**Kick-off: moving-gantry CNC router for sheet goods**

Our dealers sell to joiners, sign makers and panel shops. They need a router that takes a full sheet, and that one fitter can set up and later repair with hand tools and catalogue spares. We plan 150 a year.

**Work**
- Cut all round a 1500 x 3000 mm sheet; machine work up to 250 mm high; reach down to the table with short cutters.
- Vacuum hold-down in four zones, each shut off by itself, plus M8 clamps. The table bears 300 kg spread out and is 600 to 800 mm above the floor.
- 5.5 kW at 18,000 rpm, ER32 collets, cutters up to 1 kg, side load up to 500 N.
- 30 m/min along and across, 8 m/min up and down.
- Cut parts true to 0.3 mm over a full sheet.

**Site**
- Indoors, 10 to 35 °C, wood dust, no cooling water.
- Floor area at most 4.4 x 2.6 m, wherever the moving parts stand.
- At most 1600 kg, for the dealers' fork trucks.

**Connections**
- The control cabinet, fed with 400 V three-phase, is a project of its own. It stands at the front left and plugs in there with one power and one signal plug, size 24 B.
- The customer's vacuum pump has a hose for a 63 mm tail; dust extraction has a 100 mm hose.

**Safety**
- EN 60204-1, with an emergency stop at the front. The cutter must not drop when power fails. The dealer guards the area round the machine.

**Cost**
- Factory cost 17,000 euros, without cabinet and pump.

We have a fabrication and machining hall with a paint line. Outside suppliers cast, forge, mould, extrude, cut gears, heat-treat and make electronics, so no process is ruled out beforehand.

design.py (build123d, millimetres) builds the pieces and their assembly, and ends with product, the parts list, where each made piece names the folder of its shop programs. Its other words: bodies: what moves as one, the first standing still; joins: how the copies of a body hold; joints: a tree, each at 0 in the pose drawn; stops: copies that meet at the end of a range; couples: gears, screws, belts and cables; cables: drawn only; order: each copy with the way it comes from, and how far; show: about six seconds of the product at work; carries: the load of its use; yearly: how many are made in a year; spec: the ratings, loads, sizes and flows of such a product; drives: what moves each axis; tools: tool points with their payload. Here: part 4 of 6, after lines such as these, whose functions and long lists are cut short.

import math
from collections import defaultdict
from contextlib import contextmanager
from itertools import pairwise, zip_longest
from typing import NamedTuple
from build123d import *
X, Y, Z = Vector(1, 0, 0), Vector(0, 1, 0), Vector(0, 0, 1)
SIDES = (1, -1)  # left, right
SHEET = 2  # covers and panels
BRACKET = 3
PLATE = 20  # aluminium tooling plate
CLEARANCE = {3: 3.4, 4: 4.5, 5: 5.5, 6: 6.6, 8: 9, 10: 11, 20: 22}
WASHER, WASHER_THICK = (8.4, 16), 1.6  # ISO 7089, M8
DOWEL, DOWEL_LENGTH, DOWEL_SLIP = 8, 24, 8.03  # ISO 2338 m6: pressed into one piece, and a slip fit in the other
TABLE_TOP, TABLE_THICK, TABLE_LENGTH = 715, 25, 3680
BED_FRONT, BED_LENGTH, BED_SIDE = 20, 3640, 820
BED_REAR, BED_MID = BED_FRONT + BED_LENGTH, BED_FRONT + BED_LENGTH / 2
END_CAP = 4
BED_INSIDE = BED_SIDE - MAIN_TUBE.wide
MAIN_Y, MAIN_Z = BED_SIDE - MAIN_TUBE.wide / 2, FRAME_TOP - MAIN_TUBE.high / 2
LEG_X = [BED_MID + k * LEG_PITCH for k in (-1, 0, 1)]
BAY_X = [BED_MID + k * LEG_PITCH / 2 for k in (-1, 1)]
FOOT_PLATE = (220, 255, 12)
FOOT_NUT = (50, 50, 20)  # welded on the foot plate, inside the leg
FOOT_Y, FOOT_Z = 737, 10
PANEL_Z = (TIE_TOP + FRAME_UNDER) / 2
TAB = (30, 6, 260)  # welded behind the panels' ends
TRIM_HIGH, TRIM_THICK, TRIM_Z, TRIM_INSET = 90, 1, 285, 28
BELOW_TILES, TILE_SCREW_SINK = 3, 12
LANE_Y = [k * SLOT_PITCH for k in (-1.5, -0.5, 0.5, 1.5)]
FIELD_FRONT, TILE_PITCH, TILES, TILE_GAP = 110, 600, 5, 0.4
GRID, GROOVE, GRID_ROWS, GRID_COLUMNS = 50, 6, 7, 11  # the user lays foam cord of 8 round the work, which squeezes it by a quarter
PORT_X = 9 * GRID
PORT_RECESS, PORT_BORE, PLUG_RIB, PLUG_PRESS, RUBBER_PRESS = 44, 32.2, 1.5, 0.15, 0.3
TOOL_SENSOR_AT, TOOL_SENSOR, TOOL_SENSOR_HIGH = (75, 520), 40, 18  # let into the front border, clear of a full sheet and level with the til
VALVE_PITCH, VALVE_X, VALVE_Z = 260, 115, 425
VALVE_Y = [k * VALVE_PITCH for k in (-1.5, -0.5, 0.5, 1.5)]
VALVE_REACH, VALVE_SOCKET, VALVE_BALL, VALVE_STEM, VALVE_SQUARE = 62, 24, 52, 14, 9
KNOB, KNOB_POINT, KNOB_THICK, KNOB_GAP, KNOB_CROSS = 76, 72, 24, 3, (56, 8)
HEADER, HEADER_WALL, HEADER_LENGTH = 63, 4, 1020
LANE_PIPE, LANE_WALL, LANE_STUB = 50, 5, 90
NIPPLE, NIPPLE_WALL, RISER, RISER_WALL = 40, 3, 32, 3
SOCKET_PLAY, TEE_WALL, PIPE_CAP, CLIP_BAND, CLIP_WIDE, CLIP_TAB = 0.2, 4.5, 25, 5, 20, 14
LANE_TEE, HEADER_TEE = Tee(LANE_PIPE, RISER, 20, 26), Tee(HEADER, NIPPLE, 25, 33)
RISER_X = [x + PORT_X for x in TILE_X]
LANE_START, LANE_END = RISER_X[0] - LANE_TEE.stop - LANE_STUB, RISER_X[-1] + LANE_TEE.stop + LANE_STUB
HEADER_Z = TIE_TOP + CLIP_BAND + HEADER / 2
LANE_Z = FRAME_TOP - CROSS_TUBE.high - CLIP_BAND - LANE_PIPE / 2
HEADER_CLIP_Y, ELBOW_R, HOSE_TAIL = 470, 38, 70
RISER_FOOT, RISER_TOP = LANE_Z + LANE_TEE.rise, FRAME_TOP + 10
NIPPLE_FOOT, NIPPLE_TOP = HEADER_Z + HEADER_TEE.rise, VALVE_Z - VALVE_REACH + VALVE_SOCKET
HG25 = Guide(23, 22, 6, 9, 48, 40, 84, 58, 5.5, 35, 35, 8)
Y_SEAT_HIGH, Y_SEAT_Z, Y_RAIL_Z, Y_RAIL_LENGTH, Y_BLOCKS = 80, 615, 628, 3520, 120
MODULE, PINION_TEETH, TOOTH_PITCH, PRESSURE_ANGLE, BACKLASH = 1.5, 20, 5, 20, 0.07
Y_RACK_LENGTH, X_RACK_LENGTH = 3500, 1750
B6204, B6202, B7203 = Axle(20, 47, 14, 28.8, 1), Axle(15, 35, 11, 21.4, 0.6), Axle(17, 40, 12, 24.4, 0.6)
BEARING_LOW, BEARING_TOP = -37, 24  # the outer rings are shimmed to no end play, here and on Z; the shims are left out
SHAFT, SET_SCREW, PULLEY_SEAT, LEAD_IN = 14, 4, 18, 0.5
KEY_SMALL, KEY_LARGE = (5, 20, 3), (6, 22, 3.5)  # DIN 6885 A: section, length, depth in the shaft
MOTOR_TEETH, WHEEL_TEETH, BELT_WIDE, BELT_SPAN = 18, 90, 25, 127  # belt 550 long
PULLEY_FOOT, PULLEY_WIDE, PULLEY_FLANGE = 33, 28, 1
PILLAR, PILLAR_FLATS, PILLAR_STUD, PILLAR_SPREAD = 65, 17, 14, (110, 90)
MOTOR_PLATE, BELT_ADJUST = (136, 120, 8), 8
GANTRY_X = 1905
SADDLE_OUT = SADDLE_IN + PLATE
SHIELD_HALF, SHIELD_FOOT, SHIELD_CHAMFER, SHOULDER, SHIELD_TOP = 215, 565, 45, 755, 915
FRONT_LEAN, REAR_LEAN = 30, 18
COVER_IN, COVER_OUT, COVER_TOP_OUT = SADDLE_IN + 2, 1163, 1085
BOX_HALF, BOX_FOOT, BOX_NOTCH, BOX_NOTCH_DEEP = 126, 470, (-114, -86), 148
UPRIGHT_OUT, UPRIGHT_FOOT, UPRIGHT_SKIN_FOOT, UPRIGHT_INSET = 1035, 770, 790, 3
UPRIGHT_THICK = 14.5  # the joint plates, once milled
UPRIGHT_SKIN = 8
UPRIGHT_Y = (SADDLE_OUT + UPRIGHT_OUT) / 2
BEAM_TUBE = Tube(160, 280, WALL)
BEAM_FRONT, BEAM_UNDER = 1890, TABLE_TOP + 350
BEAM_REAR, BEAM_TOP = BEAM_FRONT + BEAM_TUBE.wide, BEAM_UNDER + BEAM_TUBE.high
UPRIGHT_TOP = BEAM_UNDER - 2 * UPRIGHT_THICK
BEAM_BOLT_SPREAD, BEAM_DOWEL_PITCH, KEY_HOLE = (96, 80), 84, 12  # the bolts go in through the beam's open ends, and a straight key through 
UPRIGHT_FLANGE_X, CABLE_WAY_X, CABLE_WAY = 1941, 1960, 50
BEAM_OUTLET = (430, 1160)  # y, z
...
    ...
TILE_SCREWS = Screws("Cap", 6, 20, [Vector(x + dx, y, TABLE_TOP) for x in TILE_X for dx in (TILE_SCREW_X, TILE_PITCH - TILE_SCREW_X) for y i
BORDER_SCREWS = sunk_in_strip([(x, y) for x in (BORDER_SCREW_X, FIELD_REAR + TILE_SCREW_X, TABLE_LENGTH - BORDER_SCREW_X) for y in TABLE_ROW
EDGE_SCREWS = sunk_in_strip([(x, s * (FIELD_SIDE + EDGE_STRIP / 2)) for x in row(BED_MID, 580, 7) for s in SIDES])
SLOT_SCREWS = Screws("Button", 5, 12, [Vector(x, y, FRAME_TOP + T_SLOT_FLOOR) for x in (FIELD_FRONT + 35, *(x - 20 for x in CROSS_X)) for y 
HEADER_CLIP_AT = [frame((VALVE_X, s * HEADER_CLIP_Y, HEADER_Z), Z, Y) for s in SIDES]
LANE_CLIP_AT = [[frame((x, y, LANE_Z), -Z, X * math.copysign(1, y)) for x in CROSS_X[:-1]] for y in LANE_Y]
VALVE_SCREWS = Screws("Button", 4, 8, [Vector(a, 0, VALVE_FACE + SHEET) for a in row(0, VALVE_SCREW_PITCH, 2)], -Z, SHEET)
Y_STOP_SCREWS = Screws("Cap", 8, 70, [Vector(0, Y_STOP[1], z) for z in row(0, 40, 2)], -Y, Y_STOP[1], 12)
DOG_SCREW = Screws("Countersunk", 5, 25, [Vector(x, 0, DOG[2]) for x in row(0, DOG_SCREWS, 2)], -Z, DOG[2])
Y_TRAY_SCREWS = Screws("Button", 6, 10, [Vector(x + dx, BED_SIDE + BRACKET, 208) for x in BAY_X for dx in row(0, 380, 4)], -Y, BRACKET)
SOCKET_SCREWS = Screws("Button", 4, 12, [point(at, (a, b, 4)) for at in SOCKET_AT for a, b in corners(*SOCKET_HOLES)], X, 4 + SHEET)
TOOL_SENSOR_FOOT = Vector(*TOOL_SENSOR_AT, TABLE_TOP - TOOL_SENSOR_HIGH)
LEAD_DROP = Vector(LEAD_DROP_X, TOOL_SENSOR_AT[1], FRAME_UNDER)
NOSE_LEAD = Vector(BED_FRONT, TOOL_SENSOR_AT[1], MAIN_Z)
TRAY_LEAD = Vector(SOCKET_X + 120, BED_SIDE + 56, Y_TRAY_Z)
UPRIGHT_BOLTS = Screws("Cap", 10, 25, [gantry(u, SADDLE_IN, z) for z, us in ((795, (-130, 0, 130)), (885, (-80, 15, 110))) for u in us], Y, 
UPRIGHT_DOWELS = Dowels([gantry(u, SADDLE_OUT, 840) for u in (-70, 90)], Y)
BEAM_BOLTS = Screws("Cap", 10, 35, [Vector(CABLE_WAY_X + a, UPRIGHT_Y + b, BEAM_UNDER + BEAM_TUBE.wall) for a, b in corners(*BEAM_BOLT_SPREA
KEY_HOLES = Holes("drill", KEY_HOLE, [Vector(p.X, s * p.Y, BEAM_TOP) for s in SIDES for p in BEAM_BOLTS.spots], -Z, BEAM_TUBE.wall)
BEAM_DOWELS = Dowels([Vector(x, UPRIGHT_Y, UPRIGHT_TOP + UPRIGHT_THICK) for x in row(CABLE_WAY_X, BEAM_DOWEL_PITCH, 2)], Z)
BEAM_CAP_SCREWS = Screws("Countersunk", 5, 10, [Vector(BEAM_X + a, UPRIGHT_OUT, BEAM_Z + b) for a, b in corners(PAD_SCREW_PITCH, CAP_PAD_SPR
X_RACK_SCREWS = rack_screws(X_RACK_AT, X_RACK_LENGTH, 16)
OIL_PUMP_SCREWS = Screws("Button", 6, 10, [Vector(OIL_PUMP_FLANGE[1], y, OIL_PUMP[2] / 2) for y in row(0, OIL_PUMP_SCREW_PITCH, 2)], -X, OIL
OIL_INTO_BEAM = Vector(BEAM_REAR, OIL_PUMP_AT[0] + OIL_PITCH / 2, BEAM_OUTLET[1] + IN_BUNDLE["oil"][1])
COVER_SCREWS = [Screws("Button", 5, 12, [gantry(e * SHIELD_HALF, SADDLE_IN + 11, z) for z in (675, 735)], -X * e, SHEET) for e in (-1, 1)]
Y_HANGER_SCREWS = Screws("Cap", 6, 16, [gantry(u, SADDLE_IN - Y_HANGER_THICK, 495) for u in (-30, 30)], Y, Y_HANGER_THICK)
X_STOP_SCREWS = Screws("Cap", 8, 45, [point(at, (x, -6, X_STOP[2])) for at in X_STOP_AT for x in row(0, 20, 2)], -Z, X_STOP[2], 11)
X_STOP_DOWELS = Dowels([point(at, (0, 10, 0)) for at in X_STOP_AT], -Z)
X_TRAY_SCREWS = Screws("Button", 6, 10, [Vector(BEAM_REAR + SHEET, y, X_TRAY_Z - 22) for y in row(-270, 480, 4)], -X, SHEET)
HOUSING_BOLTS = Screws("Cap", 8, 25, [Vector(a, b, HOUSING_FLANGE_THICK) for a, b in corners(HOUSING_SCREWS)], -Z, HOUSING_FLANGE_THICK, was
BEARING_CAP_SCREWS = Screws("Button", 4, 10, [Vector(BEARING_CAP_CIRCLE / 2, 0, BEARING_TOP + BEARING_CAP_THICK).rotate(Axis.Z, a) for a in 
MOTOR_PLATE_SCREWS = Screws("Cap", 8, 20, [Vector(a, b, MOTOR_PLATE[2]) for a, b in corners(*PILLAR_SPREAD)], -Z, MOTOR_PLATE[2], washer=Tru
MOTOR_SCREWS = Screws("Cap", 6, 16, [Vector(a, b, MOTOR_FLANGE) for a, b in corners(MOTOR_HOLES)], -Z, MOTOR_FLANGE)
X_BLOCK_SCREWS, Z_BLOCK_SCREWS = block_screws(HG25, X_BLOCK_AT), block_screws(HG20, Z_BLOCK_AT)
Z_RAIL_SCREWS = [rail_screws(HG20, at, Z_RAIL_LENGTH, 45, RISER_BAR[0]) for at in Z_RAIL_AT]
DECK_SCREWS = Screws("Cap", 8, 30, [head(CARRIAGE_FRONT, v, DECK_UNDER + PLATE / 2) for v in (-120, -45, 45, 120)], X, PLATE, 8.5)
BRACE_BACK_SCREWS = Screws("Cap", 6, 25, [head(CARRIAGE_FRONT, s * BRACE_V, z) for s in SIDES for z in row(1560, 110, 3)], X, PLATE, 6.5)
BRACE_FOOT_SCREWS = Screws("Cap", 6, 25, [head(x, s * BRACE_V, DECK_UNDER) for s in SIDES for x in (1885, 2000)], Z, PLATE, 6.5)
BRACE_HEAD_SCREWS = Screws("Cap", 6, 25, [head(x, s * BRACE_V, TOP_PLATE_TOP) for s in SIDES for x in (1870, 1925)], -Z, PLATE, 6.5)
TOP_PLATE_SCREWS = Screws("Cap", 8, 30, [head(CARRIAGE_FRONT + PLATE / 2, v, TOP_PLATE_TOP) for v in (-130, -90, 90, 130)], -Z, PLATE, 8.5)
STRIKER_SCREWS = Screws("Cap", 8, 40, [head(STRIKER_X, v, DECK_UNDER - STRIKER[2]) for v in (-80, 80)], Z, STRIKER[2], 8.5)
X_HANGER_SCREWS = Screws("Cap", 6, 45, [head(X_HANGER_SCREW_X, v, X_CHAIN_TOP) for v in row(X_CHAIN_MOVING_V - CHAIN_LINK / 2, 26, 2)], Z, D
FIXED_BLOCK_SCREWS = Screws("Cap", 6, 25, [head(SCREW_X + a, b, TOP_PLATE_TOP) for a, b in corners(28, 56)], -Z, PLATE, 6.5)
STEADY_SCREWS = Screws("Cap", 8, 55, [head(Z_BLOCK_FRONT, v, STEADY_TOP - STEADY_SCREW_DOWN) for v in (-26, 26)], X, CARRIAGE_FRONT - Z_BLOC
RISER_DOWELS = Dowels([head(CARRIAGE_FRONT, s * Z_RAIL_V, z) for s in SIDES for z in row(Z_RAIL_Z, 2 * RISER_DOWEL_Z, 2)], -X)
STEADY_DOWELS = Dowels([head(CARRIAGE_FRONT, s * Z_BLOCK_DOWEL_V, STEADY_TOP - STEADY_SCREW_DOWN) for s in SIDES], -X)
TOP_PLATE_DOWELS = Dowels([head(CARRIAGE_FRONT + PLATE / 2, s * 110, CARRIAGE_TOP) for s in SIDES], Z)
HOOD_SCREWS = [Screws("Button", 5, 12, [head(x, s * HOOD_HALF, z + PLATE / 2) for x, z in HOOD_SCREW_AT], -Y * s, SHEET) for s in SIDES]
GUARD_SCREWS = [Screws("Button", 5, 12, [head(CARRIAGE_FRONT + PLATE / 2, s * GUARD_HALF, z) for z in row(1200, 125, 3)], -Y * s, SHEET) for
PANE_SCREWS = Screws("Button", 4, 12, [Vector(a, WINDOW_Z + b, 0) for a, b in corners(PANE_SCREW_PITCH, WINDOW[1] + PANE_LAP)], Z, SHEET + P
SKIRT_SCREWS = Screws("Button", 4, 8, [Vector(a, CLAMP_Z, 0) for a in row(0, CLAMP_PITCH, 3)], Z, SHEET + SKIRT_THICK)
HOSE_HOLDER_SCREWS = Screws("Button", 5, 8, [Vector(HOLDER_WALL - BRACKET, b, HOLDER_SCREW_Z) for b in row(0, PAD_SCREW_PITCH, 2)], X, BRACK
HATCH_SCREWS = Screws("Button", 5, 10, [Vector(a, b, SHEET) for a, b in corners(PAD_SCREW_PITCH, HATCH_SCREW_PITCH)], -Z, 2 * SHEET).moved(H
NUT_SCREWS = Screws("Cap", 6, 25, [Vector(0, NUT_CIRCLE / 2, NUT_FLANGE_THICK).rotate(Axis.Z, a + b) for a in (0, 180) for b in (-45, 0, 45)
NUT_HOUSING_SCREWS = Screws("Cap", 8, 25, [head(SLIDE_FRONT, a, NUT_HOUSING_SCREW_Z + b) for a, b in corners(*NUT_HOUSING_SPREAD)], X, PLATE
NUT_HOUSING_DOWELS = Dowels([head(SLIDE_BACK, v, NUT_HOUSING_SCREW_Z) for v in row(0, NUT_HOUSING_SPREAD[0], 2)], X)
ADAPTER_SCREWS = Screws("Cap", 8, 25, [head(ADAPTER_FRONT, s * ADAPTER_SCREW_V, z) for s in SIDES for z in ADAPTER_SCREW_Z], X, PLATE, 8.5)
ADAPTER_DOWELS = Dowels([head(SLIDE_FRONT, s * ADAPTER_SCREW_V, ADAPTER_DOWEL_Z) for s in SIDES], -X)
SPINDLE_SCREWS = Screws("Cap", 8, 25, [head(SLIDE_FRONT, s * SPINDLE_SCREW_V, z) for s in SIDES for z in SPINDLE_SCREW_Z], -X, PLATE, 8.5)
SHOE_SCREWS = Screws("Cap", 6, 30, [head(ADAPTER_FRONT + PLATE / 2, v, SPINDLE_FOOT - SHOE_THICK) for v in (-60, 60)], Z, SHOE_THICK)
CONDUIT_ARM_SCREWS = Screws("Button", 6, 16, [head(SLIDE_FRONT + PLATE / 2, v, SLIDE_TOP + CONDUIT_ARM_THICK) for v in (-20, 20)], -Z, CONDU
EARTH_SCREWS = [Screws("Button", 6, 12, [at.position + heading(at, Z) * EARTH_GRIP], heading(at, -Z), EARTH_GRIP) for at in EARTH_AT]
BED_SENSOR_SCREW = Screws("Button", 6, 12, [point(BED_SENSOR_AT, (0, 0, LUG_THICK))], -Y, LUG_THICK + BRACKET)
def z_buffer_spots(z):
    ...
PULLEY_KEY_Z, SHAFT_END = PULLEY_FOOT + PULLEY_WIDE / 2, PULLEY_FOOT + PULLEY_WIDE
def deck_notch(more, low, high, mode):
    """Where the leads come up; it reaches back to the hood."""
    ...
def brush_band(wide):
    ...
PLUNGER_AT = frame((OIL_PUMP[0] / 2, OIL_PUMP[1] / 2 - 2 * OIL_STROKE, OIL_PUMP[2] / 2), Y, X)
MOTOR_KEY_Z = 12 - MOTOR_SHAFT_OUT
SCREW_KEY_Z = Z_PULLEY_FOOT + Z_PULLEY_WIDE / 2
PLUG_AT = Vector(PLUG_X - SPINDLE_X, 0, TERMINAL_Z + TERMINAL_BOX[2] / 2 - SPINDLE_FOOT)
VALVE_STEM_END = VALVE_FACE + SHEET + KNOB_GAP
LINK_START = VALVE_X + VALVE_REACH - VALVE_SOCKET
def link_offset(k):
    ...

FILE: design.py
def make_suction_hose(k):
    """From a valve along +x to its lane's pipe, stepping aside toward +y."""
    long, beside, straight = LANE_START + VALVE_SOCKET - LINK_START, link_offset(k).length, 36
    with BuildPart() as piece:
        with BuildLine() as path:
            first = Line((0, 0), (straight, 0))
            bend = TangentArc(first @ 1, (long / 2, beside / 2), tangent=X)
            back = TangentArc(bend @ 1, (long - straight, beside), tangent=bend % 1)
            Line(back @ 1, (long, beside))
        with BuildSketch(Plane.YZ):
            Circle(NIPPLE / 2 - 0.1)
            Circle(NIPPLE / 2 - 4, mode=Mode.SUBTRACT)
        sweep(path=path.wire())
    return piece.part


def make_tee(tee):
    """The run along x, the branch toward +z."""
    mouths = [(X, tee.run, tee.stop), (-X, tee.run, tee.stop), (Z, tee.branch, tee.rise)]
    socket = lambda d: d / 2 + 6
    with BuildPart() as piece:
        for way, d, stop in mouths:
            rod(d + 2 * TEE_WALL, (0, 0, 0), way, stop + socket(d))
        for way, d, stop in mouths:
            rod(d - 2 * RISER_WALL, (0, 0, 0), way, stop, Mode.SUBTRACT)
            rod(d + SOCKET_PLAY, way * stop, way, socket(d), Mode.SUBTRACT)
    return piece.part


def make_pipe_cap(d):
    with BuildPart() as piece:
        turn([(0, 0), (d / 2 + 0.1, 0), (d / 2 + 0.1, -PIPE_CAP), (d / 2 + 4, -PIPE_CAP), (d / 2 + 4, 2), (d / 2 + 2, 4), (0, 4)])
    return piece.part


def make_pump_elbow():
    """Its socket opens toward -z, its hose tail toward +x."""
    r, bore = HEADER / 2, HEADER / 2 - HEADER_WALL
    with BuildPart() as piece:
        pipe(HEADER + 8, 3.9, PIPE_CAP, Plane.XY.offset(-PIPE_CAP))
        with BuildSketch():
            Circle(r + 4)
            Circle(bore, mode=Mode.SUBTRACT)
        revolve(axis=Axis((ELBOW_R, 0, 0), Y), revolution_arc=90)
        pipe(HEADER, HEADER_WALL, HOSE_TAIL, Plane((ELBOW_R, 0, ELBOW_R), z_dir=X))
    return piece.part


def make_pipe_clip(d):
    with BuildPart() as piece:
        pipe(d + 2 * CLIP_BAND, CLIP_BAND, CLIP_WIDE, Plane.YZ.offset(-CLIP_WIDE / 2))
        block((-CLIP_WIDE / 2, CLIP_WIDE / 2), (2, d / 2 + CLIP_TAB + 9), (-d / 2 - CLIP_BAND, -d / 2))
        drill(piece, ORIGIN, clip_screw(d).clear())
    return piece.part


def make_port_plug():
    """Two ribs seal in the port, squeezed by a tenth. A bar in its hollow is the grip, and a blade in a groove gets under its rim."""
    tip, top, rim = PORT_BORE / 2 + PLUG_PRESS, GROOVE - BELOW_TILES, PORT_RECESS / 2 - 1
    core = tip - PLUG_RIB
    ribs = [p for z in (-8, -4.5) for p in ((core, z), (tip, z + 1.5), (tip, z + 2.5), (core, z + 3))]
    with BuildPart() as piece:
        turn([(0, -8), *ribs, (core, 0), (rim - 3, 0), (rim, top - 1), (rim, top), (13, top), (13, -6), (0, -6)])
        block((-14, 14), (-1.5, 1.5), (-6, top))
    return piece.part


def make_blanking_plug():
    """Its face lies flush, on z = 0."""
    r, wall = KEY_HOLE / 2 + PLUG_PRESS, BEAM_TUBE.wall
    with BuildPart() as piece:
        turn([(0, -2), (r - 2, -2), (r - 2, -wall), (r - 0.5, -wall), (r, 1 - wall), (r, 0), (0, 0)])
    return piece.part


def make_tool_sensor():
    with BuildPart() as piece:
        turn([(0, -8), (4, -8), (4, 0), (TOOL_SENSOR / 2, 0), (TOOL_SENSOR / 2, TOOL_SENSOR_HIGH - 3), (15, TOOL_SENSOR_HIGH - 3), (15, TOOL_SENSOR_HIGH), (0, TOOL_SENSOR_HIGH)])
    return piece.part


SOCKET_DEEP = 45


def make_socket():
    with BuildPart() as piece:
        with BuildSketch():
            RectangleRounded(*SOCKET_FLANGE, 4)
            with Locations(corners(*SOCKET_HOLES)):
                Circle(CLEARANCE[SOCKET_SCREWS.m] / 2, mode=Mode.SUBTRACT)
        extrude(amount=4)
        with BuildSketch(Plane.XY.offset(-SOCKET_DEEP)):
            RectangleRounded(*SOCKET_BODY, 3)
        extrude(amount=SOCKET_DEEP + 28)
        with BuildSketch(Plane.XY.offset(28)) as mouth:  # one corner is cut: the plug goes in one way
            Rectangle(SOCKET_BODY[0] - 6, SOCKET_BODY[1] - 6)
            chamfer(mouth.vertices()[0], 6)
        extrude(amount=-16, mode=Mode.SUBTRACT)
    return piece.part


def chain_links(wide, links, open_first=False):
    """Side plates and cross bars; links: their places in the plane XZ."""
    for relief, thick in ((0, CHAIN_SIDE - 2), (3, CHAIN_SIDE)):
        with BuildSketch(Plane.XZ.offset(wide / 2 - CHAIN_SIDE)) as side:
            with Locations(links):
                RectangleRounded(CHAIN_LINK + 10 - relief, CHAIN_HIGH - relief, 14)
                Circle(5, mode=Mode.SUBTRACT)
        extrude(side.sketch, amount=thick)
    mirror(about=Plane.XZ)
    with BuildSketch(Plane.XZ) as bars:
        with Locations(links[open_first:]):
            with GridLocations(0, CHAIN_HIGH - BRACKET, 1, 2):
                Rectangle(16, BRACKET)
    extrude(bars.sketch, amount=wide / 2 - 2, both=True)


def make_chain_end(wide):
    """The end bracket of a drag chain with its first links, along +x."""
    with BuildPart() as piece:
        chain_links(wide, [Pos((k + 0.5) * CHAIN_LINK, CHAIN_HIGH / 2) for k in range(END_LINKS + 1)], open_first=True)
        block((0, CHAIN_LINK), (2 - wide / 2, wide / 2 - 2), (0, BRACKET))
        drill(piece, ORIGIN, chain_screws(wide, ORIGIN, 0).clear())
    return piece.part


def make_chain_bend(wide):
    with BuildPart() as piece:
        lying = [Pos(-k * CHAIN_LINK, CHAIN_HIGH / 2) for k in range(END_LINKS, 0, -1)]
        chain_links(wide, lying + [Pos(0, CHAIN_HIGH / 2 + CHAIN_R) * Rot(0, 0, angle) * Pos(0, -CHAIN_R) for angle in range(0, 181, 30)])
    return piece.part


def make_grommet(hole, wall):
    """Its lip lies on z = 0; a barb springs out behind the wall."""
    r, lip = hole / 2, GROMMET_LIP
    with BuildPart() as piece:
        turn([(r - lip, -wall - 3), (r - 1, -wall - 3), (r + 0.8, -wall), (r, -wall), (r, 0), (r + lip + 1, 0), (r + lip + 1, lip), (r - lip, lip)])
    return piece.part


def make_deck_grommet():
    """Split along its holes; it slides into the notch of the deck, and the hood keeps it there."""
    with BuildPart() as piece:
        deck_notch(RUBBER_PRESS, 0, PLATE, Mode.ADD)
        for z in (-GROMMET_LIP, PLATE):
            deck_notch(3, z, z + GROMMET_LIP, Mode.ADD)
        for name in IN_X_CHAIN:
            rod(jacket(name)[0], (X_CHAIN_X + in_chain(IN_X_CHAIN, name, X_LEAD_GAP) - CARRIAGE_BACK, LEADS_V, -GROMMET_LIP), Z, PLATE + 2 * GROMMET_LIP, Mode.SUBTRACT)
    return piece.part


def make_lead_clip():
    """Its pad lies on z = 0; two leads run through it along y."""
    with BuildPart() as piece:
        block((-14, 14), (-14, 14), (0, 2))
        block((-11, 11), (-5, 5), (0, LEG_LEADS_OFF + 5))
        block((-9, 9), (-5, 5), (2, LEG_LEADS_OFF + 3), Mode.SUBTRACT)
    return piece.part


def make_lead_grommet():
    """Split along its holes; it slides into the notch of the left pulley box."""
    front, end, floor = SADDLE_OUT + 3 - COVER_IN, BOX_NOTCH_DEEP, BOX_FOOT - SHIELD_FOOT
    with BuildPart() as piece:
        block((BOX_NOTCH[0] - RUBBER_PRESS, BOX_NOTCH[1] + RUBBER_PRESS), (front, end), (floor, floor + SHEET))
        for z in (floor - GROMMET_LIP, floor + SHEET):
            block((BOX_NOTCH[0] - 3, BOX_NOTCH[1] + 3), (front, end + 3), (z, z + GROMMET_LIP))
        for name in IN_Y_CHAIN:
            rod(jacket(name)[0], (sum(BOX_NOTCH) / 2, Y_CHAIN_Y + in_chain(IN_Y_CHAIN, name, 2) - COVER_IN, floor - GROMMET_LIP), Z, 10, Mode.SUBTRACT)
    return piece.part


def make_earth_lug():
    with BuildPart() as piece:
        extrude(round_about(((0, 0), 6), ((LUG_LONG - 8, 0), 3)), amount=LUG_THICK, dir=Z)
        rod(6.4, (0, 0, 0), Z, LUG_THICK, Mode.SUBTRACT)
        rod(7, (LUG_LONG, 0, 4), -X, 12)
    return piece.part


def make_toothed_lock_washer():
    bore, outside, thick = LOCK_WASHER
    with BuildPart() as piece:
        with BuildSketch():
            Circle(outside / 2)
            Circle(bore / 2, mode=Mode.SUBTRACT)
            with PolarLocations(outside / 2, LOCK_TEETH):
                Rectangle(2.4, 1.6, mode=Mode.SUBTRACT)
        extrude(amount=thick)
    return piece.part


def make_conduit_gland():
    """With the ribbed end of the conduit that it grips; the seal in its thread holds the spindle's lead and the oil line."""
    r = CONDUIT / 2
    ribs = [(r + d, z + dz) for z in range(20, CONDUIT_SLEEVE - 5, 13) for d, dz in ((0, 0), (3.5, 2), (3.5, 7), (0, 9))]
    with BuildPart() as piece:
        hexagon(54, 0, 12)
        turn([(0, -14), (CONDUIT_THREAD / 2, -14), (CONDUIT_THREAD / 2, 0), (r, 0), *ribs, (r, CONDUIT_SLEEVE), (0, CONDUIT_SLEEVE)])
        rod(32, (0, 0, 0), Z, CONDUIT_SLEEVE, Mode.SUBTRACT)
        for name, v in (("spindle", 0), ("oil", CONDUIT_OIL_V)):
            rod(jacket(name)[0], (0, v, 0), -Z, 14, Mode.SUBTRACT)
    return piece.part


def make_dust_hose():
    """From the guard's spigot, at the origin, to the holder's."""
    end = point(HOSE_HOLDER_AT, (0, 0, -7)) - HOSE_FOOT
    a, b = Z * (CUFF + 2), end - HOSE_WAY * (CUFF + 2)
    line = Edge.make_bezier(a, a + Z * 105, b - HOSE_WAY * 130, b)
    count = 2 * round(line.length / HOSE_RIB_PITCH)
    stations = [(Vector(), Z, 0), *((line @ (k / count), line % (k / count), HOSE_RIB * (k % 2)) for k in range(count + 1)), (end, HOSE_WAY, 0)]
    ring = lambda centre, way, r: Wire.make_circle(r, Plane(centre, x_dir=Y - way * Y.dot(way), z_dir=way))
    with BuildPart() as piece:
        add(Solid.make_loft([ring(p, way, DUCT / 2 + HOSE_WALL + rib) for p, way, rib in stations], ruled=True))
        inside = [(-Z, Z, 0), stations[1], *stations[3:-2:2], stations[-2], (end + HOSE_WAY, HOSE_WAY, 0)]
        add(Solid.make_loft([ring(p, way, DUCT / 2) for p, way, _ in inside], ruled=True), mode=Mode.SUBTRACT)
    return piece.part


def make_hose_clamp():
    r = DUCT / 2 + HOSE_WALL
    with BuildPart() as piece:
        pipe(2 * r + 1.6, 0.8, 12)
        block((-11, 11), (r + 0.1, r + 10), (1, 11))
    return piece.part


def make_brush():
    with BuildPart() as piece:
        extrude(brush_band(BRUSH_THICK - 0.2), amount=BRUSH_RING_AT.position.Z - BRUSH_RING + BRUSH_GROOVE - BRUSH_TIP, dir=-Z)
    return piece.part


def make_magnet():
    with BuildPart() as piece:
        rod(MAGNET[0], (0, 0, 0), Z, MAGNET[1])
    return piece.part


# ---------------------------------------------------------------- Putting it together

PLACES, BODIES, JOINS, ORDER = defaultdict(list), defaultdict(list), [], []
BENCH = [ORDER]
SCREW_STANDARD = {"Cap": "ISO4762", "Button": "ISO7380", "Countersunk": "ISO10642", "Pan": "ISO7045", "Set": "ISO4026"}
SCREW_SIZES = {}


def copies(piece, body, places):
    names = []
    for place in places if isinstance(places, list) else [places]:
        PLACES[piece].append(place)
        names.append(f"{piece}-{len(PLACES[piece])}")
    BODIES[body] += names
    return names


def step(names, way=None, travel=60):
    """way: where they come from, or a list of moves from their place outward."""
    if isinstance(way, list):
        BENCH[-1].append({"put": list(names), "path": [list(move) for move in way]})
    else:
        BENCH[-1].append({"put": list(names), **({"from": list(way), "travel": travel} if way is not None else {})})
    return names


def put(piece, body, places, way=None, travel=60):
    return step(copies(piece, body, places), way, travel)


@contextmanager
def aside(name, way, travel=60):
    """What is put inside is built on the bench and goes on as one."""
    BENCH.append([])
    yield
    ORDER.append({"group": name, "steps": BENCH.pop()})
    step(["@" + name], way, travel)


def join(kind, first, second):
    """Pairs two lists of copies; a list of one goes with all."""
    count = max(len(first), len(second))
    JOINS.extend([first[k % len(first)], second[k % len(second)], kind] for k in range(count))


def screw(body, *patterns, room=5, then=None):
    """then: a second move, for screws that stand in a recess."""
    for screws in patterns:
        out, name = -screws.way, f"{screws.kind} screw M{screws.m}x{screws.length}"
        SCREW_SIZES[name] = screws[:3]
        seats = [p + screws.way * screws.sink for p in screws.spots]
        if screws.washer:
            put("Washer M8", body, [frame(p, out) for p in seats], out, 20)
        travel = screws.length + screws.sink + room
        put(name, body, [frame(p + out * screws.washer * WASHER_THICK, out) for p in seats], [out * travel, then] if then else out, travel)


def bolt(body, screws, through=None):
    """Screws with nuts behind."""
    screw(body, screws)
    put("Nut M4", body, [frame(p + screws.way * (through or screws.grip), screws.way) for p in screws.spots], screws.way, 15)


def dowel(body, dowels, base):
    """Pressed half way into base, where they pilot the piece that follows."""
    join("press", put("Dowel", body, [frame(p - dowels.way * DOWEL_LENGTH / 2, dowels.way) for p in dowels.spots], dowels.way, 20), base)


def bearing(size, fixed, turning, place, way, travel):
    inner, outer = copies(f"Inner ring {size}", turning, place), copies(f"Outer ring {size}", fixed, place)
    step(inner + outer, way, travel)
    return inner, outer


def lay_key(body, shaft, key, key_z, d):
    put(f"Key {key[0]}x{key[1]}", body, shaft * Pos(0, key[2] - d / 2, key_z), heading(shaft, -Y), 10)


def keyed(piece, body, shaft, key_z, place, way, screw_z):
    """A key in its shaft, a small pulley over it, and the pulley's set screw."""
    lay_key(body, shaft, KEY_SMALL, key_z, SHAFT)
    hub = put(piece, body, place, way, 45)
    screw(body, Screws("Set", SET_SCREW, SET_SCREW, [Vector(SHAFT / 2 + SET_SCREW, 0, screw_z)], -X, 0).moved(place), room=20)
    return hub


def motor(piece, body, rotor, plate, place, pulley, pulley_wide):
    """A motor on its plate, with its pulley."""
    put("Motor plate", body, plate)
    unit = copies(piece, body, place) + copies(piece + " shaft", rotor, place)
    step(unit, heading(place, Z), 60)
    screw(body, MOTOR_SCREWS.moved(place))
    wheel = keyed(pulley, rotor, place, MOTOR_KEY_Z, place * Pos(0, 0, -12 - pulley_wide), heading(place, -Z), pulley_wide / 2)
    return unit, wheel

def rack_drive(name, body, mesh, belt, rack, axis):
    """Pinion in its housing, 5:1 belt stage and motor; it returns the motor."""
    pinion_body, rotor, up = name + " pinion", name + " motor", heading(mesh, Z)
    with aside(name + " cartridge", [heading(mesh, -Y) * 3.5, up * 90]):
        with aside(name + " shaft", up, 100):  # the bearings are pressed on by their inner rings, and slide into the housing
            shaft = put("Pinion shaft", pinion_body, mesh)
            lower = bearing(6204, body, pinion_body, mesh * Pos(0, 0, BEARING_LOW), up, 105)
            put("Bearing spacer", pinion_body, mesh * Pos(0, 0, BEARING_LOW + B6204.wide), up, 90)
            upper = bearing(6204, body, pinion_body, mesh * Pos(0, 0, BEARING_TOP - B6204.wide), up, 55)
            put("Pinion shaft nut", pinion_body, mesh * Pos(0, 0, BEARING_TOP), up, 40)
        BENCH[-1].insert(0, {"put": copies("Bearing housing", body, mesh)})
        join("press", upper[0] + lower[0], shaft)
        put("Bearing cap", body, mesh * Pos(0, 0, BEARING_TOP), up, 45)
        screw(body, BEARING_CAP_SCREWS.moved(mesh))
    screw(body, HOUSING_BOLTS.moved(mesh))
    lay_key(pinion_body, mesh, KEY_LARGE, PULLEY_KEY_Z, PULLEY_SEAT)
    wheel, bush = (copies(piece, pinion_body, mesh * Location((0, 0, SHAFT_END), (0, 180, 0))) for piece in ("Pulley 90T", "Taper bush"))
    step(wheel + bush, up, 45)
    join("clamp", bush, shaft)
    put("Pillar", body, [belt * Pos(a, BELT_SPAN + b, 0) for a, b in corners(*PILLAR_SPREAD)], up, 25)
    band = put("Belt 550", body, belt * Pos(0, 0, PULLEY_FOOT + (PULLEY_WIDE - BELT_WIDE) / 2), up, 40)
    plate = belt * Pos(0, BELT_SPAN, PILLAR)
    with aside(name + " motor", up, 60):
        unit, pulley = motor("Servo motor", body, rotor, plate, plate * Pos(0, 0, MOTOR_PLATE[2]), "Pulley 18T", PULLEY_WIDE)
    screw(body, MOTOR_PLATE_SCREWS.moved(plate))
    MOTOR_AT[name] = plate * Pos(0, 0, MOTOR_PLATE[2])
    travel = {"Y": X, "X": Y}[axis]
    JOINTS.append({"name": pinion_body, "type": "hinge", "on": body, "moves": pinion_body, "at": mesh.position, "axis": up})
    JOINTS.append({"name": rotor, "type": "hinge", "on": body, "moves": rotor, "at": plate.position, "axis": up})
    COUPLES.append({"follows": pinion_body, "drive": axis, "ratio": math.copysign(360 / (PINION_TEETH * TOOTH_PITCH), heading(mesh, X).dot(travel)), "between": shaft + rack})
    COUPLES.append({"follows": rotor, "drive": pinion_body, "between": pulley + wheel, "belt": band[0]})
    return unit


def home_switch(body, place, nut_at, way):
    put("Home switch", body, place, heading(place, Z) * way, 80)
    put("Switch nut", body, place * Pos(0, 0, nut_at), heading(place, Z) * way, 45)


def board(body, place):
    up, spots = heading(place, Z), corners(*BOARD_HOLES)
    put("Standoff", body, [place * Pos(a, b, 0) for a, b in spots], up, 15)
    put("Junction board", body, place * Pos(0, 0, BOARD_STANDOFF), up, 20)
    screw(body, Screws("Pan", 3, 6, [Vector(a, b, BOARD_STANDOFF + BOARD[2]) for a, b in spots], -Z, BOARD[2]).moved(place))


def grommet(piece, body, spot, out, wall, path=None):
    join("snap", put(piece, body, frame(spot, out), path or out, 15), wall)


def cuffed(body, spigot, place, way):
    """One end of the hose inside the guard, stretched over its spigot and clamped."""
    cuff = put("Hose cuff", body, place, way, 40)
    join("press", cuff, spigot)  # the stretch and the clip's squeeze hold it together
    join("clamp", put("Hose clamp", body, place * Location((0, 0, 6), (0, 0, 90)), way, 40), cuff)


def earth(body, k):
    """One lead to a screw; the washer's teeth bite into the bare metal under the lug."""
    put("Toothed lock washer", body, EARTH_AT[k], heading(EARTH_AT[k], Z), 20)
    put("Earth lug", body, EARTH_AT[k] * Pos(0, 0, LOCK_WASHER[2]), heading(EARTH_AT[k], Z), 20)
    screw(body, EARTH_SCREWS[k])


def oiler(body, place, ways):
    put(f"Oil distributor {ways}", body, place, heading(place, Z), 20)
    screw(body, oiler_screws(place, ways))


def dogs(body, places):
    put("Home dog", body, places, heading(places[0], Z))
    screw(body, *(DOG_SCREW.moved(at) for at in places))


def chain_bend(axis, body, place, way, travel):
    """The bend of a drag chain rolls along its tray at half the speed of the axis."""
    name = f"{axis} chain bend"
    put(name, name, place, Z, 80)
    JOINTS.append({"name": name, "type": "slide", "on": body, "moves": name, "at": place.position, "axis": way, "range": [v / 2 for v in travel], "lifts_off": True})
    COUPLES.append({"follows": name, "drive": axis, "ratio": 0.5, "cable": True})


def gland(body, place, thick):
    put("Conduit gland", body, place, Z, 30)
    put("Gland nut", body, place * Pos(0, 0, -thick - 6), -Z, 20)


JOINTS, COUPLES, MOTOR_AT = [], [], {}
FRAME = "frame"

# Bed, uprights and beam are MIG welded in fixtures. The bed's tubes are drilled, which vents them, and each weldment is stress relieved.
# Then its seats and joint faces are milled on the portal mill and drilled, and it is coated
FOOTPRINT = [(x, s) for s in SIDES for x in LEG_X]
feet = put("Foot plate", FRAME, [Pos(x, s * FOOT_Y, FOOT_Z) for x, s in FOOTPRINT])
join("weld", put("Foot nut", FRAME, [Pos(x, s * FOOT_Y, FOOT_Z + FOOT_PLATE[2]) for x, s in FOOTPRINT], Z), feet)
legs = put("Leg", FRAME, LEG_AT, Z)
join("weld", feet, legs)
ties = put("Left tie", FRAME, LEFT_TIE_AT, Y, 100) + put("Right tie", FRAME, [Pos(across(at.position, -1)) for at in LEFT_TIE_AT], -Y, 100)
join("weld", ties, [legs[k] for k in (0, 1, 3, 4)])
join("weld", ties, [legs[k] for k in (1, 2, 4, 5)])
ties = put("Cross tie", FRAME, CROSS_TIE_AT, Z, 420)
join("weld", ties * 2, legs)
beams = put("Left side beam", FRAME, SIDE_BEAM_AT, Z) + put("Right side beam", FRAME, Pos(across(SIDE_BEAM_AT.position, -1)), Z)
join("weld", [b for b in beams for _ in LEG_X], legs)
for e, x in ((-1, BED_FRONT + END_CAP / 2), (1, BED_REAR - END_CAP / 2)):
    join("weld", put("Side beam cap", FRAME, [Pos(x, s * MAIN_Y, MAIN_Z) for s in SIDES], X * e), beams)
members = put("Front beam", FRAME, END_BEAM_AT[0], Z, 170) + put("Rear beam", FRAME, END_BEAM_AT[1], Z, 170) + put("Cross member", FRAME, CROSS_AT, Z, 120)
for k, s in enumerate(SIDES):
    join("weld", members, [beams[k]])
    join("weld", [beams[k]], put("Y rail seat", FRAME, Y_SEAT_AT[k], Y * s))
join("weld", put("Nose lug", FRAME, NOSE_LUG_AT, -X), ["Side beam cap-1", "Side beam cap-2"])
for at, width in PANELS:
    for e in SIDES:
        tab = at * Pos(e * (width - TAB[0]) / 2, SHEET + TAB[1] / 2, 0)
        nearest = min(range(len(legs)), key=lambda k: (PLACES["Leg"][k].position - tab.position).length)
        join("weld", put("Panel tab", FRAME, tab, heading(at, -Y), 40), [legs[nearest]])
for x, s in FOOTPRINT:
    at = Pos(x, s * FOOT_Y, 0)
    step(copies("Levelling foot", FRAME, at) + copies("Levelling stud", FRAME, at), -Z, 80)
    put("Foot lock nut", FRAME, at * Pos(0, 0, FOOT_Z + FOOT_PLATE[2] + FOOT_NUT[2]), [Z * 45, X * 130])
grommet("Small grommet", FRAME, NOSE_LEAD, -X, members[:1])
grommet("Signal grommet", FRAME, LEAD_DROP, -Z, members[:1])
join("glue", put("Lead clip", FRAME, [frame((LEG_LEADS_X, BED_INSIDE, z), -Y, X) for z in LEG_CLIP_Z], -Y, 20), legs[:1])

# Y rails and racks
Y_RACKS = []
for k, s in enumerate(SIDES):
    put("Y rail", FRAME, Y_RAIL_AT[k], Y * s)
    screw(FRAME, rail_screws(HG25, Y_RAIL_AT[k], Y_RAIL_LENGTH, 25))
    Y_RACKS.append(put("Y rack", FRAME, Y_RACK_AT[k], Y * s))
    screw(FRAME, rack_screws(Y_RACK_AT[k], Y_RACK_LENGTH))
    dogs(FRAME, Y_DOG_AT[k])

# Vacuum pipes, solvent welded. Air goes from an unplugged port down its riser, along the lane's pipe, through hose and valve to the header and the pump's elbow
RISERS, HOSES = [], []
for k, y in enumerate(LANE_Y):
    with aside(f"lane {k + 1}", [-Z * 200, Y * -y / 5, -X * (LANE_END + 100)]):
        lane = last = put("Lane stub", FRAME, frame((LANE_START, y, LANE_Z), X))
        tees = []
        for x, clip in zip_longest(RISER_X, LANE_CLIP_AT[k]):
            tees += put("Lane tee", FRAME, Pos(x, y, LANE_Z), X)
            following = put("Lane pipe" if clip else "Lane stub", FRAME, frame((x + LANE_TEE.stop, y, LANE_Z), X), X)
            join("glue", last + following, tees[-1:])
            last = following
            if clip:
                join("clamp", put("Lane clip", FRAME, clip, X, TILE_PITCH), last)
        join("glue", put("Lane cap", FRAME, frame((LANE_END, y, LANE_Z), X), X), last)
        risers = put("Riser", FRAME, [Pos(x, y, RISER_FOOT) for x in RISER_X], Z)  # hose, which gives as the lane grows with the heat
        join("glue", risers, tees)
    screw(FRAME, clip_screw(LANE_PIPE)._replace(spots=[clip_screw(LANE_PIPE).moved(at).spots[0] for at in LANE_CLIP_AT[k]], way=Z))
    hose = put("Outer suction hose" if k in (0, 3) else "Inner suction hose", FRAME, frame((LINK_START, VALVE_Y[k], VALVE_Z), X.cross(link_offset(k)), X), [-X * 40, -Z * 60 - Y * y / 10, -X * LANE_START])
    join("glue", hose, lane)
    RISERS, HOSES = RISERS + risers, HOSES + hose
with aside("manifold", -X, 250):
    stubs = last = put("Header stub", FRAME, frame((VALVE_X, -HEADER_LENGTH / 2, HEADER_Z), Y))
    tees = []
    for y in VALVE_Y:
        tees += put("Header tee", FRAME, frame((VALVE_X, y, HEADER_Z), Z, Y), Y)
        following = put("Header stub" if y == VALVE_Y[-1] else "Header", FRAME, frame((VALVE_X, y + HEADER_TEE.stop, HEADER_Z), Y), Y)
        join("glue", last + following, tees[-1:])
        last = following
    for at, s, stub in zip(HEADER_CLIP_AT, SIDES, last + stubs):
        join("clamp", put("Header clip", FRAME, at, Y * s, 90), [stub])
        join("glue", put("Header cap" if s > 0 else "Pump elbow", FRAME, frame((VALVE_X, s * HEADER_LENGTH / 2, HEADER_Z), Y * s, X), Y * s), [stub])
    nipples = put("Nipple", FRAME, [Pos(VALVE_X, y, NIPPLE_FOOT) for y in VALVE_Y], Z)
    join("glue", nipples, tees)
    for k, at in enumerate(VALVE_AT):
        valve = step(copies("Valve body", FRAME, at) + copies("Valve ball", f"valve {k + 1}", at), Z)
        join("glue", [nipples[k], HOSES[k]], valve[:1])
        JOINTS.append({"name": f"valve {k + 1}", "type": "hinge", "on": FRAME, "moves": f"valve {k + 1}", "at": at.position, "axis": -X, "range": [0, 90], "holds_by": valve})
screw(FRAME, *(clip_screw(HEADER).moved(at) for at in HEADER_CLIP_AT))

# Table
put("T-slot strip", FRAME, SLOT_STRIP_AT, Z)
screw(FRAME, SLOT_SCREWS)
tiles = put("Table tile", FRAME, TILE_AT, Z)
join("glue", RISERS, tiles)  # a bead of silicone, which lets a tile be lifted
border = put("Front border", FRAME, FRONT_BORDER_AT, Z)
put("Rear border", FRAME, REAR_BORDER_AT, Z)
put("Edge strip", FRAME, EDGE_STRIP_AT, Z)
screw(FRAME, TILE_SCREWS, BORDER_SCREWS, EDGE_SCREWS)
join("press", put("Port plug", FRAME, [at * Pos(PORT_X, 0, TABLE_THICK - GROOVE) for at in TILE_AT], Z, 20), tiles)
join("rests", put("Tool sensor", FRAME, Pos(TOOL_SENSOR_FOOT), Z, 40), border)

# Panels
for (at, width), name in zip(PANELS, ["Side panel"] * 4 + ["Front panel", "Rear panel"]):
    out = heading(at, -Y)
    sheet = put(name, FRAME, at, out, 80)
    screw(FRAME, panel_screws(width).moved(at))
    if name != "Rear panel":  # stuck on with double-sided tape
        join("glue", put(name.replace("panel", "trim"), FRAME, at * Pos(0, 0, TRIM_Z - PANEL_Z), out, 40), sheet)
screw(FRAME, *(VALVE_SCREWS.moved(at) for at in VALVE_AT))

# Saddles run onto their rails from the front; then the stops, uprights and beam
GANTRY, FLANGES = "gantry", []
for k, (s, side) in enumerate(zip(SIDES, ("Left", "Right"))):
    with aside(f"{side} saddle", -X, GANTRY_X + SHIELD_HALF + 100):
        saddle = put(f"{side} saddle", GANTRY, Pos(across(SADDLE_AT.position, s)))
        dowel(GANTRY, UPRIGHT_DOWELS.on(s), saddle)
        oiler(GANTRY, *SADDLE_OILERS[k])
        put("Block 25", GANTRY, Y_BLOCK_AT[k], -Y * s)
        screw(GANTRY, block_screws(HG25, Y_BLOCK_AT[k]))
        if side == "Left":
            put("Y chain hanger", GANTRY, Y_HANGER_AT, -Z, 100)
            screw(GANTRY, Y_HANGER_SCREWS)
            put("Y chain end", GANTRY, Y_CHAIN_ENDS[1], -Z)
            screw(GANTRY, chain_screws(Y_CHAIN, Y_CHAIN_ENDS[1], 8))
    for at in Y_STOP_AT[2 * k:2 * k + 2]:
        put("Y stop", FRAME, at, Y * s)
        screw(FRAME, Y_STOP_SCREWS.moved(at))
        put("Y buffer", FRAME, at * frame((Y_STOP[0] / 2, Y_BUFFER_AT[0], 0), X), heading(at, X), 20)
    with aside(f"{side} upright", Y * s):
        plate = put(f"{side} upright plate", GANTRY, UPRIGHT_PLATE_AT[k])
        flange = put("Upright flange", GANTRY, UPRIGHT_FLANGE_AT[k], Z)
        middle = s * (SADDLE_OUT + UPRIGHT_THICK + UPRIGHT_OUT - UPRIGHT_SKIN) / 2
        ribs = put("Front rib", GANTRY, Location(gantry(front_edge(UPRIGHT_TOP, UPRIGHT_INSET), middle, UPRIGHT_TOP), (0, FRONT_LEAN, 0)), Y * s, 140)
        ribs += put("Rear rib", GANTRY, Location(gantry(rear_edge(UPRIGHT_TOP, UPRIGHT_INSET), middle, UPRIGHT_TOP), (0, -REAR_LEAN, 180)), Y * s, 140)
        skin = put("Upright skin", GANTRY, Pos(GANTRY_X, s * (UPRIGHT_OUT - UPRIGHT_SKIN / 2), UPRIGHT_SKIN_FOOT), Y * s)
        join("weld", (ribs + flange) * 2, plate * 3 + skin * 3)
    screw(GANTRY, UPRIGHT_BOLTS.on(s))
    FLANGES += flange
dowel(GANTRY, BEAM_DOWELS, FLANGES[:1])
with aside("beam", Z):
    beam = put("Beam", GANTRY, BEAM_AT)
    for s, at in zip(SIDES, BEAM_CAP_AT):
        join("weld", put("Screw pad", GANTRY, [at * frame((0, -END_CAP / 2, z), -Y, X) for z in row(0, CAP_PAD_SPREAD, 2)], Y * s), beam)
    pads = put("Beam pad", GANTRY, BEAM_PAD_AT, -Z)
    bars = put("X rail seat", GANTRY, X_SEAT_AT, -X) + put("X rack seat", GANTRY, RACK_SEAT_AT, Z)
    join("weld", pads + bars, beam)
for s, flange in zip(SIDES, FLANGES):
    screw(GANTRY, BEAM_BOLTS.on(s), room=35, then=Y * s * 130)
    grommet("Upright grommet", GANTRY, Vector(CABLE_WAY_X, s * UPRIGHT_Y, BEAM_UNDER + BEAM_TUBE.wall), Z, [flange], [Z * 80, Y * s * 120])
join("press", put("Blanking plug", GANTRY, [Pos(p) for p in KEY_HOLES.spots], Z, 15), beam)
grommet("Beam grommet", GANTRY, Vector(BEAM_REAR, *BEAM_OUTLET), X, beam)
grommet("Signal grommet", GANTRY, OIL_INTO_BEAM, X, beam)
OIL_PUMP_UNIT = step(copies("Oil pump", GANTRY, OIL_PUMP_PLACE) + copies("Oil pump plunger", "oil pump", OIL_PUMP_PLACE * PLUNGER_AT), X)
screw(GANTRY, OIL_PUMP_SCREWS)
put("X rail", GANTRY, X_RAIL_AT, -X)
screw(GANTRY, *(rail_screws(HG25, at, 2 * UPRIGHT_OUT, 25) for at in X_RAIL_AT))
X_RACK = put("X rack", GANTRY, X_RACK_AT, Z)
screw(GANTRY, X_RACK_SCREWS)
dogs(GANTRY, X_DOG_AT)

# Y drives, switches, board and chain ends
Y_MOTORS = [rack_drive(name, GANTRY, at, at, rack, "Y") for name, at, rack in zip(("left Y", "right Y"), Y_MESH, Y_RACKS)]
for at in Y_SWITCHES:
    home_switch(GANTRY, at, SADDLE_OUT - abs(at.position.Y), 1)
board(GANTRY, BOARD_AT[0])
with aside("lead tray", Y):
    tray = put("Lead tray", FRAME, Y_TRAY_AT[0])
    join("weld", put("Socket panel", FRAME, SOCKET_PANEL_AT, Z), tray)
    grommet("Tray grommet", FRAME, TRAY_LEAD + Z * BRACKET, Z, tray)
    put("Power socket", FRAME, SOCKET_AT[0], -X)
    put("Signal socket", FRAME, SOCKET_AT[1], -X)
    bolt(FRAME, SOCKET_SCREWS)
    put("Y chain end", FRAME, Y_CHAIN_ENDS[0], Z)
    bolt(FRAME, chain_screws(Y_CHAIN, Y_CHAIN_ENDS[0], 10), 2 * BRACKET)
with aside("Y chain tray", Y):
    tray = put("Y chain tray", FRAME, Y_TRAY_AT[1])
    join("weld", put("Chain guide", FRAME, Pos(BAY_X[1], Y_CHAIN_Y - Y_CHAIN / 2 - CHAIN_PLAY, Y_TRAY_FLOOR), Z), tray)
screw(FRAME, Y_TRAY_SCREWS)
chain_bend("Y", FRAME, Y_BEND_AT, X, Y_RANGE)
earth(FRAME, 0)
put("Temperature sensor", FRAME, BED_SENSOR_AT, Y, 20)
screw(FRAME, BED_SENSOR_SCREW)
earth(GANTRY, 1)
earth(GANTRY, 2)

# The carriage runs onto its rails from the right
CARRIAGE, SLIDE, Z_SCREW = "carriage", "slide", "Z screw"
with aside("carriage", -Y, UPRIGHT_OUT + 300):
    carriage = put("Carriage plate", CARRIAGE, CARRIAGE_AT)
    for dowels in (RISER_DOWELS, STEADY_DOWELS, TOP_PLATE_DOWELS):
        dowel(CARRIAGE, dowels, carriage)
    oiler(CARRIAGE, *CARRIAGE_OILER)
    put("Block 25", CARRIAGE, X_BLOCK_AT, X)
    screw(CARRIAGE, X_BLOCK_SCREWS)
    put("Drive deck", CARRIAGE, DECK_AT, X)
    screw(CARRIAGE, DECK_SCREWS)
    put("Deck grommet", CARRIAGE, DECK_AT, X, 85)
    put("Brace", CARRIAGE, BRACE_AT, X)
    screw(CARRIAGE, BRACE_BACK_SCREWS, BRACE_FOOT_SCREWS)
    put("Striker", CARRIAGE, STRIKER_AT, -Z)
    screw(CARRIAGE, STRIKER_SCREWS)
    for s in SIDES:
        put("X buffer", CARRIAGE, STRIKER_AT * frame((0, s * STRIKER[1] / 2, 0), Y * s), Y * s, 20)
    put("X chain hanger", CARRIAGE, X_HANGER_AT, -Z)
    screw(CARRIAGE, X_HANGER_SCREWS)
    put("X chain end", CARRIAGE, X_CHAIN_ENDS[1], -Z)
    screw(CARRIAGE, chain_screws(X_CHAIN, X_CHAIN_ENDS[1], 12))
    board(CARRIAGE, BOARD_AT[1])
for k, at in enumerate(X_STOP_AT):
    with aside(f"X stop {k + 1}", Z):
        dowel(GANTRY, X_STOP_DOWELS._replace(spots=X_STOP_DOWELS.spots[k:k + 1]), put("X stop", GANTRY, at))
screw(GANTRY, X_STOP_SCREWS)
with aside("X chain tray", X):
    put("X chain tray", GANTRY, X_TRAY_AT)
    put("X chain end", GANTRY, X_CHAIN_ENDS[0], Z)
    bolt(GANTRY, chain_screws(X_CHAIN, X_CHAIN_ENDS[0], 10), BRACKET + SHEET)
screw(GANTRY, X_TRAY_SCREWS)
chain_bend("X", GANTRY, X_BEND_AT, Y, X_RANGE)
earth(CARRIAGE, 3)
home_switch(CARRIAGE, X_SWITCH, DECK_TOP - X_SWITCH.position.Z, 1)
X_MOTOR = rack_drive("X", CARRIAGE, X_MESH, X_BELT, X_RACK, "X")

# Z unit
put("Rail riser", CARRIAGE, RISER_BAR_AT, -X)
put("Z rail", CARRIAGE, Z_RAIL_AT, -X)
screw(CARRIAGE, *Z_RAIL_SCREWS)
home_switch(CARRIAGE, Z_SWITCH, CARRIAGE_FRONT - Z_SWITCH.position.X - 6, -1)
with aside("steady block", -X, 80):
    put("Steady block", CARRIAGE, STEADY_AT)
    put("Z buffer", CARRIAGE, [frame(p) for p in z_buffer_spots(STEADY_TOP)], Z, 15)
screw(CARRIAGE, STEADY_SCREWS)

with aside("slide", Z, CARRIAGE_TOP - SLIDE_FOOT + 20):
    slide = put("Slide plate", SLIDE, SLIDE_AT)
    put("Block 20", SLIDE, Z_BLOCK_AT, X)
    screw(SLIDE, Z_BLOCK_SCREWS)
    dowel(SLIDE, NUT_HOUSING_DOWELS, slide)
    dowel(SLIDE, ADAPTER_DOWELS, slide)
    put("Nut housing", SLIDE, NUT_AT, X)
    screw(SLIDE, NUT_HOUSING_SCREWS)
    dogs(SLIDE, [Z_DOG_AT])
with aside("ball screw", Z, 560):
    BALL_UNIT = step(copies("Ball screw", Z_SCREW, TOP_PLATE_AT) + copies("Ball nut", SLIDE, NUT_AT))
    join("press", bearing(6202, CARRIAGE, Z_SCREW, STEADY_AT * Pos(0, 0, -B6202.wide), -Z, 20)[0], BALL_UNIT[:1])
screw(SLIDE, NUT_SCREWS)
put("Oil fitting", SLIDE, NUT_FITTING_AT, -X, 40)
oiler(SLIDE, *SLIDE_OILER)
with aside("fixed bearing", Z, 100):
    fixed = put("Fixed bearing block", CARRIAGE, TOP_PLATE_AT)
    for k in (2, 1):  # back to back, preloaded by the shaft nut
        join("press", bearing(7203, CARRIAGE, Z_SCREW, TOP_PLATE_AT * Pos(0, 0, -k * B7203.wide), Z, 40)[1], fixed)
    put("Z buffer", CARRIAGE, [frame(p, -Z) for p in z_buffer_spots(CARRIAGE_TOP - FIXED_BLOCK_HIGH)], -Z, 15)
    put("Top plate", CARRIAGE, TOP_PLATE_AT, Z)
    screw(CARRIAGE, FIXED_BLOCK_SCREWS)
screw(CARRIAGE, TOP_PLATE_SCREWS, BRACE_HEAD_SCREWS)
put("Screw spacer", Z_SCREW, TOP_PLATE_AT, Z, 70)
put("Shaft nut", Z_SCREW, TOP_PLATE_AT * Pos(0, 0, PLATE), Z, 50)
MOTOR_AT["Z"] = frame(Z_MOTOR_PLATE_AT.position, -Z, X)
with aside("Z motor", Z, 220):
    Z_MOTOR, motor_pulley = motor("Brake motor", CARRIAGE, "Z motor", Z_MOTOR_PLATE_AT, MOTOR_AT["Z"], "Pulley 24T", Z_PULLEY_WIDE)
screw(CARRIAGE, MOTOR_PLATE_SCREWS.moved(Z_MOTOR_PLATE_AT))
Z_BELT = put("Belt 320", CARRIAGE, frame(head(SCREW_X, 0, Z_PULLEY_FOOT + (Z_PULLEY_WIDE - Z_BELT_WIDE) / 2), Z, -Y), Z, 40)
screw_pulley = keyed("Screw pulley", Z_SCREW, TOP_PLATE_AT, SCREW_KEY_Z - CARRIAGE_TOP, TOP_PLATE_AT * Pos(0, 0, Z_PULLEY_FOOT - CARRIAGE_TOP), Z, Z_PULLEY_WIDE + Z_PULLEY_HUB / 2)

# Spindle and dust shoe
with aside("spindle", -X):
    SPINDLE_UNIT = step(copies("Spindle body", SLIDE, SPINDLE_AT) + copies("Spindle shaft", "spindle", SPINDLE_AT) + copies("Spindle cowl", SLIDE, SPINDLE_AT))
    put("Spindle plate", SLIDE, ADAPTER_AT, X)
    screw(SLIDE, SPINDLE_SCREWS)
screw(SLIDE, ADAPTER_SCREWS)
put("Spindle plug", SLIDE, SPINDLE_AT * Pos(PLUG_AT), Z, 25)
collet = put("Collet", "spindle", SPINDLE_AT, -Z)
cutter_in_use = put("Cutter", "spindle", Pos(head(SPINDLE_X, 0, TOOL_TIP)), -Z)
put("Collet nut", "spindle", SPINDLE_AT, -Z, 80)
join("clamp", collet, cutter_in_use)
SHOE_SPIGOT = BRUSH_RING_AT * Pos(DUCT_OFF - Z * SHOE_SPIGOT_PILOT)
GUARD_SPIGOT = Pos(head(DUCT_X, DUCT_V, GUARD_TOP))
with aside("dust shoe", -Z, 185):
    shoe = put("Dust shoe", SLIDE, SPINDLE_AT)
    spigot = put("Shoe spigot", SLIDE, SHOE_SPIGOT, Z)
    upper = put("Magnet", SLIDE, [frame(p) for p in MAGNET_AT], -Z, 20)
    join("glue", spigot + upper, shoe)
    cuffed(SLIDE, spigot, SHOE_SPIGOT * Pos(0, 0, SHOE_SPIGOT_LONG - INNER_CUFF), Z)
screw(SLIDE, SHOE_SCREWS)
with aside("brush ring", -Z, 115):
    ring = put("Brush ring", SLIDE, BRUSH_RING_AT)
    lower = put("Magnet", SLIDE, [frame(p, -Z) for p in MAGNET_AT], Z, 20)
    join("glue", lower + put("Brush", SLIDE, BRUSH_RING_AT * Pos(0, 0, BRUSH_GROOVE - BRUSH_RING), -Z), ring)
join("magnet", lower, upper)
with aside("conduit arm", Z):
    put("Conduit arm", SLIDE, CONDUIT_ARM_AT)
    gland(SLIDE, CONDUIT_ARM_AT * Pos(0, 0, CONDUIT_ARM_THICK), CONDUIT_ARM_THICK)
screw(SLIDE, CONDUIT_ARM_SCREWS)

# Covers, TIG welded and ground flush
with aside("hood", Z, 420):
    hood = put("Hood", CARRIAGE, HOOD_AT)
    join("weld", put("Screw pad", CARRIAGE, [HATCH_AT * Location((0, z, -SHEET), (180, 0, 0)) for z in row(0, HATCH_SCREW_PITCH, 2)], -X, 15), hood)
    for s in SIDES:
        cheek = put("Hood side", CARRIAGE, HOOD_AT * Pos(0, s * (HOOD_HALF - SHEET / 2), 0), Y * s)
        join("weld", cheek, hood)
    join("weld", put("Screw pad", CARRIAGE, HOSE_HOLDER_AT * frame((HOLDER_WALL, 0, HOLDER_SCREW_Z), X, Y), -Y, 15), cheek)
    gland(CARRIAGE, Pos(head(CONDUIT_X[0], 0, HOOD_TOP)), SHEET)
screw(CARRIAGE, *HOOD_SCREWS)
put("Hatch", CARRIAGE, HATCH_AT, X, 20)
screw(CARRIAGE, HATCH_SCREWS)
with aside("guard", -X, 540):
    guard = put("Guard", CARRIAGE, GUARD_AT)
    for s in SIDES:
        join("weld", put("Guard side", CARRIAGE, GUARD_AT * Pos(0, s * (GUARD_HALF - SHEET / 2), 0), Y * s), guard)
    spigot = put("Spigot", CARRIAGE, GUARD_SPIGOT, Z)
    join("weld", spigot, guard)
    cuffed(CARRIAGE, spigot, GUARD_SPIGOT * Pos(0, 0, -SPIGOT_LONG / 2), -Z)
    for k, (face, hem) in enumerate(zip(GUARD_FACES, SKIRT_FACES)):
        put("Window pane", CARRIAGE, face * Pos(0, WINDOW_Z, SHEET), heading(face, Z), 40)
        bolt(CARRIAGE, PANE_SCREWS.moved(face))
        hung = hem * Location((0, CLAMP_Z, SHEET + SKIRT_THICK / 2), (0, 180 * (k == 2), 0))
        put("Side skirt" if k else "Front skirt", CARRIAGE, hung, -Z, 40)
        put("Clamp strip", CARRIAGE, hem * Pos(0, CLAMP_Z, SHEET + SKIRT_THICK), heading(face, Z), 10)
        screw(CARRIAGE, SKIRT_SCREWS.moved(hem))
screw(CARRIAGE, *GUARD_SCREWS)
with aside("dust hose", Z, 45):
    hose = put("Dust hose", CARRIAGE, Pos(HOSE_FOOT))
    clamps = put("Hose clamp", CARRIAGE, frame(HOSE_FOOT + Z * 9, Z, Y), -Z, 30) + put("Hose clamp", CARRIAGE, HOSE_HOLDER_AT * Pos(0, 0, -28), HOSE_WAY, 30)
with aside("hose holder", HOSE_WAY, 50):
    holder = put("Hose holder", CARRIAGE, HOSE_HOLDER_AT)
    outlet = put("Spigot", CARRIAGE, HOSE_HOLDER_AT, HOSE_WAY)
    join("weld", outlet, holder)
join("clamp", clamps, hose)
screw(CARRIAGE, HOSE_HOLDER_SCREWS)
for s, side in zip(SIDES, ("Left", "Right")):
    at = Pos(across(COVER_AT.position, s))
    with aside(f"{side} drive cover", Y * s, 300):
        wall = put(f"{side} cover wall", GANTRY, at)
        face = put(f"{side} cover face", GANTRY, at, Y * s)
        box = put(f"{side} pulley box", GANTRY, at * Rot(0, 0, 90 - s * 90), -Z)
        end = put("Pulley box end", GANTRY, Pos(GANTRY_X, s * (UPRIGHT_OUT - SHEET / 2), SHIELD_FOOT), -Z)
        join("weld", face + box + end, wall * 2 + box)
        if side == "Left":
            join("press", put("Lead grommet", GANTRY, at, -Y, 160), box)
    screw(GANTRY, *(screws.on(s) for screws in COVER_SCREWS))
for s, at in zip(SIDES, BEAM_CAP_AT):
    put("Beam cap", GANTRY, at, Y * s)
    screw(GANTRY, BEAM_CAP_SCREWS.on(s))

# Knobs and nose
for k, at in enumerate(VALVE_AT):
    put("Valve knob", f"valve {k + 1}", at * Pos(0, 0, VALVE_STEM_END), -X)
    screw(f"valve {k + 1}", Screws("Button", 5, 16, [Vector(0, 0, VALVE_STEM_END + KNOB_THICK - 8)], -Z, 4).moved(at))
with aside("nose", -X, 80):
    nose = put("Nose", FRAME, NOSE_AT)
    for at, s in zip(NOSE_END_AT, SIDES):
        join("weld", put("Nose end", FRAME, at, Y * s), nose)
    out = heading(STOP_BUTTON_AT, Z)
    STOP_BUTTON = step(copies("Stop button body", FRAME, STOP_BUTTON_AT) + copies("Stop button", "stop button", STOP_BUTTON_AT), out, 55)
    put("Stop button nut", FRAME, STOP_BUTTON_AT * Pos(0, 0, -SHEET - 5), [-out * 42, X * 60])
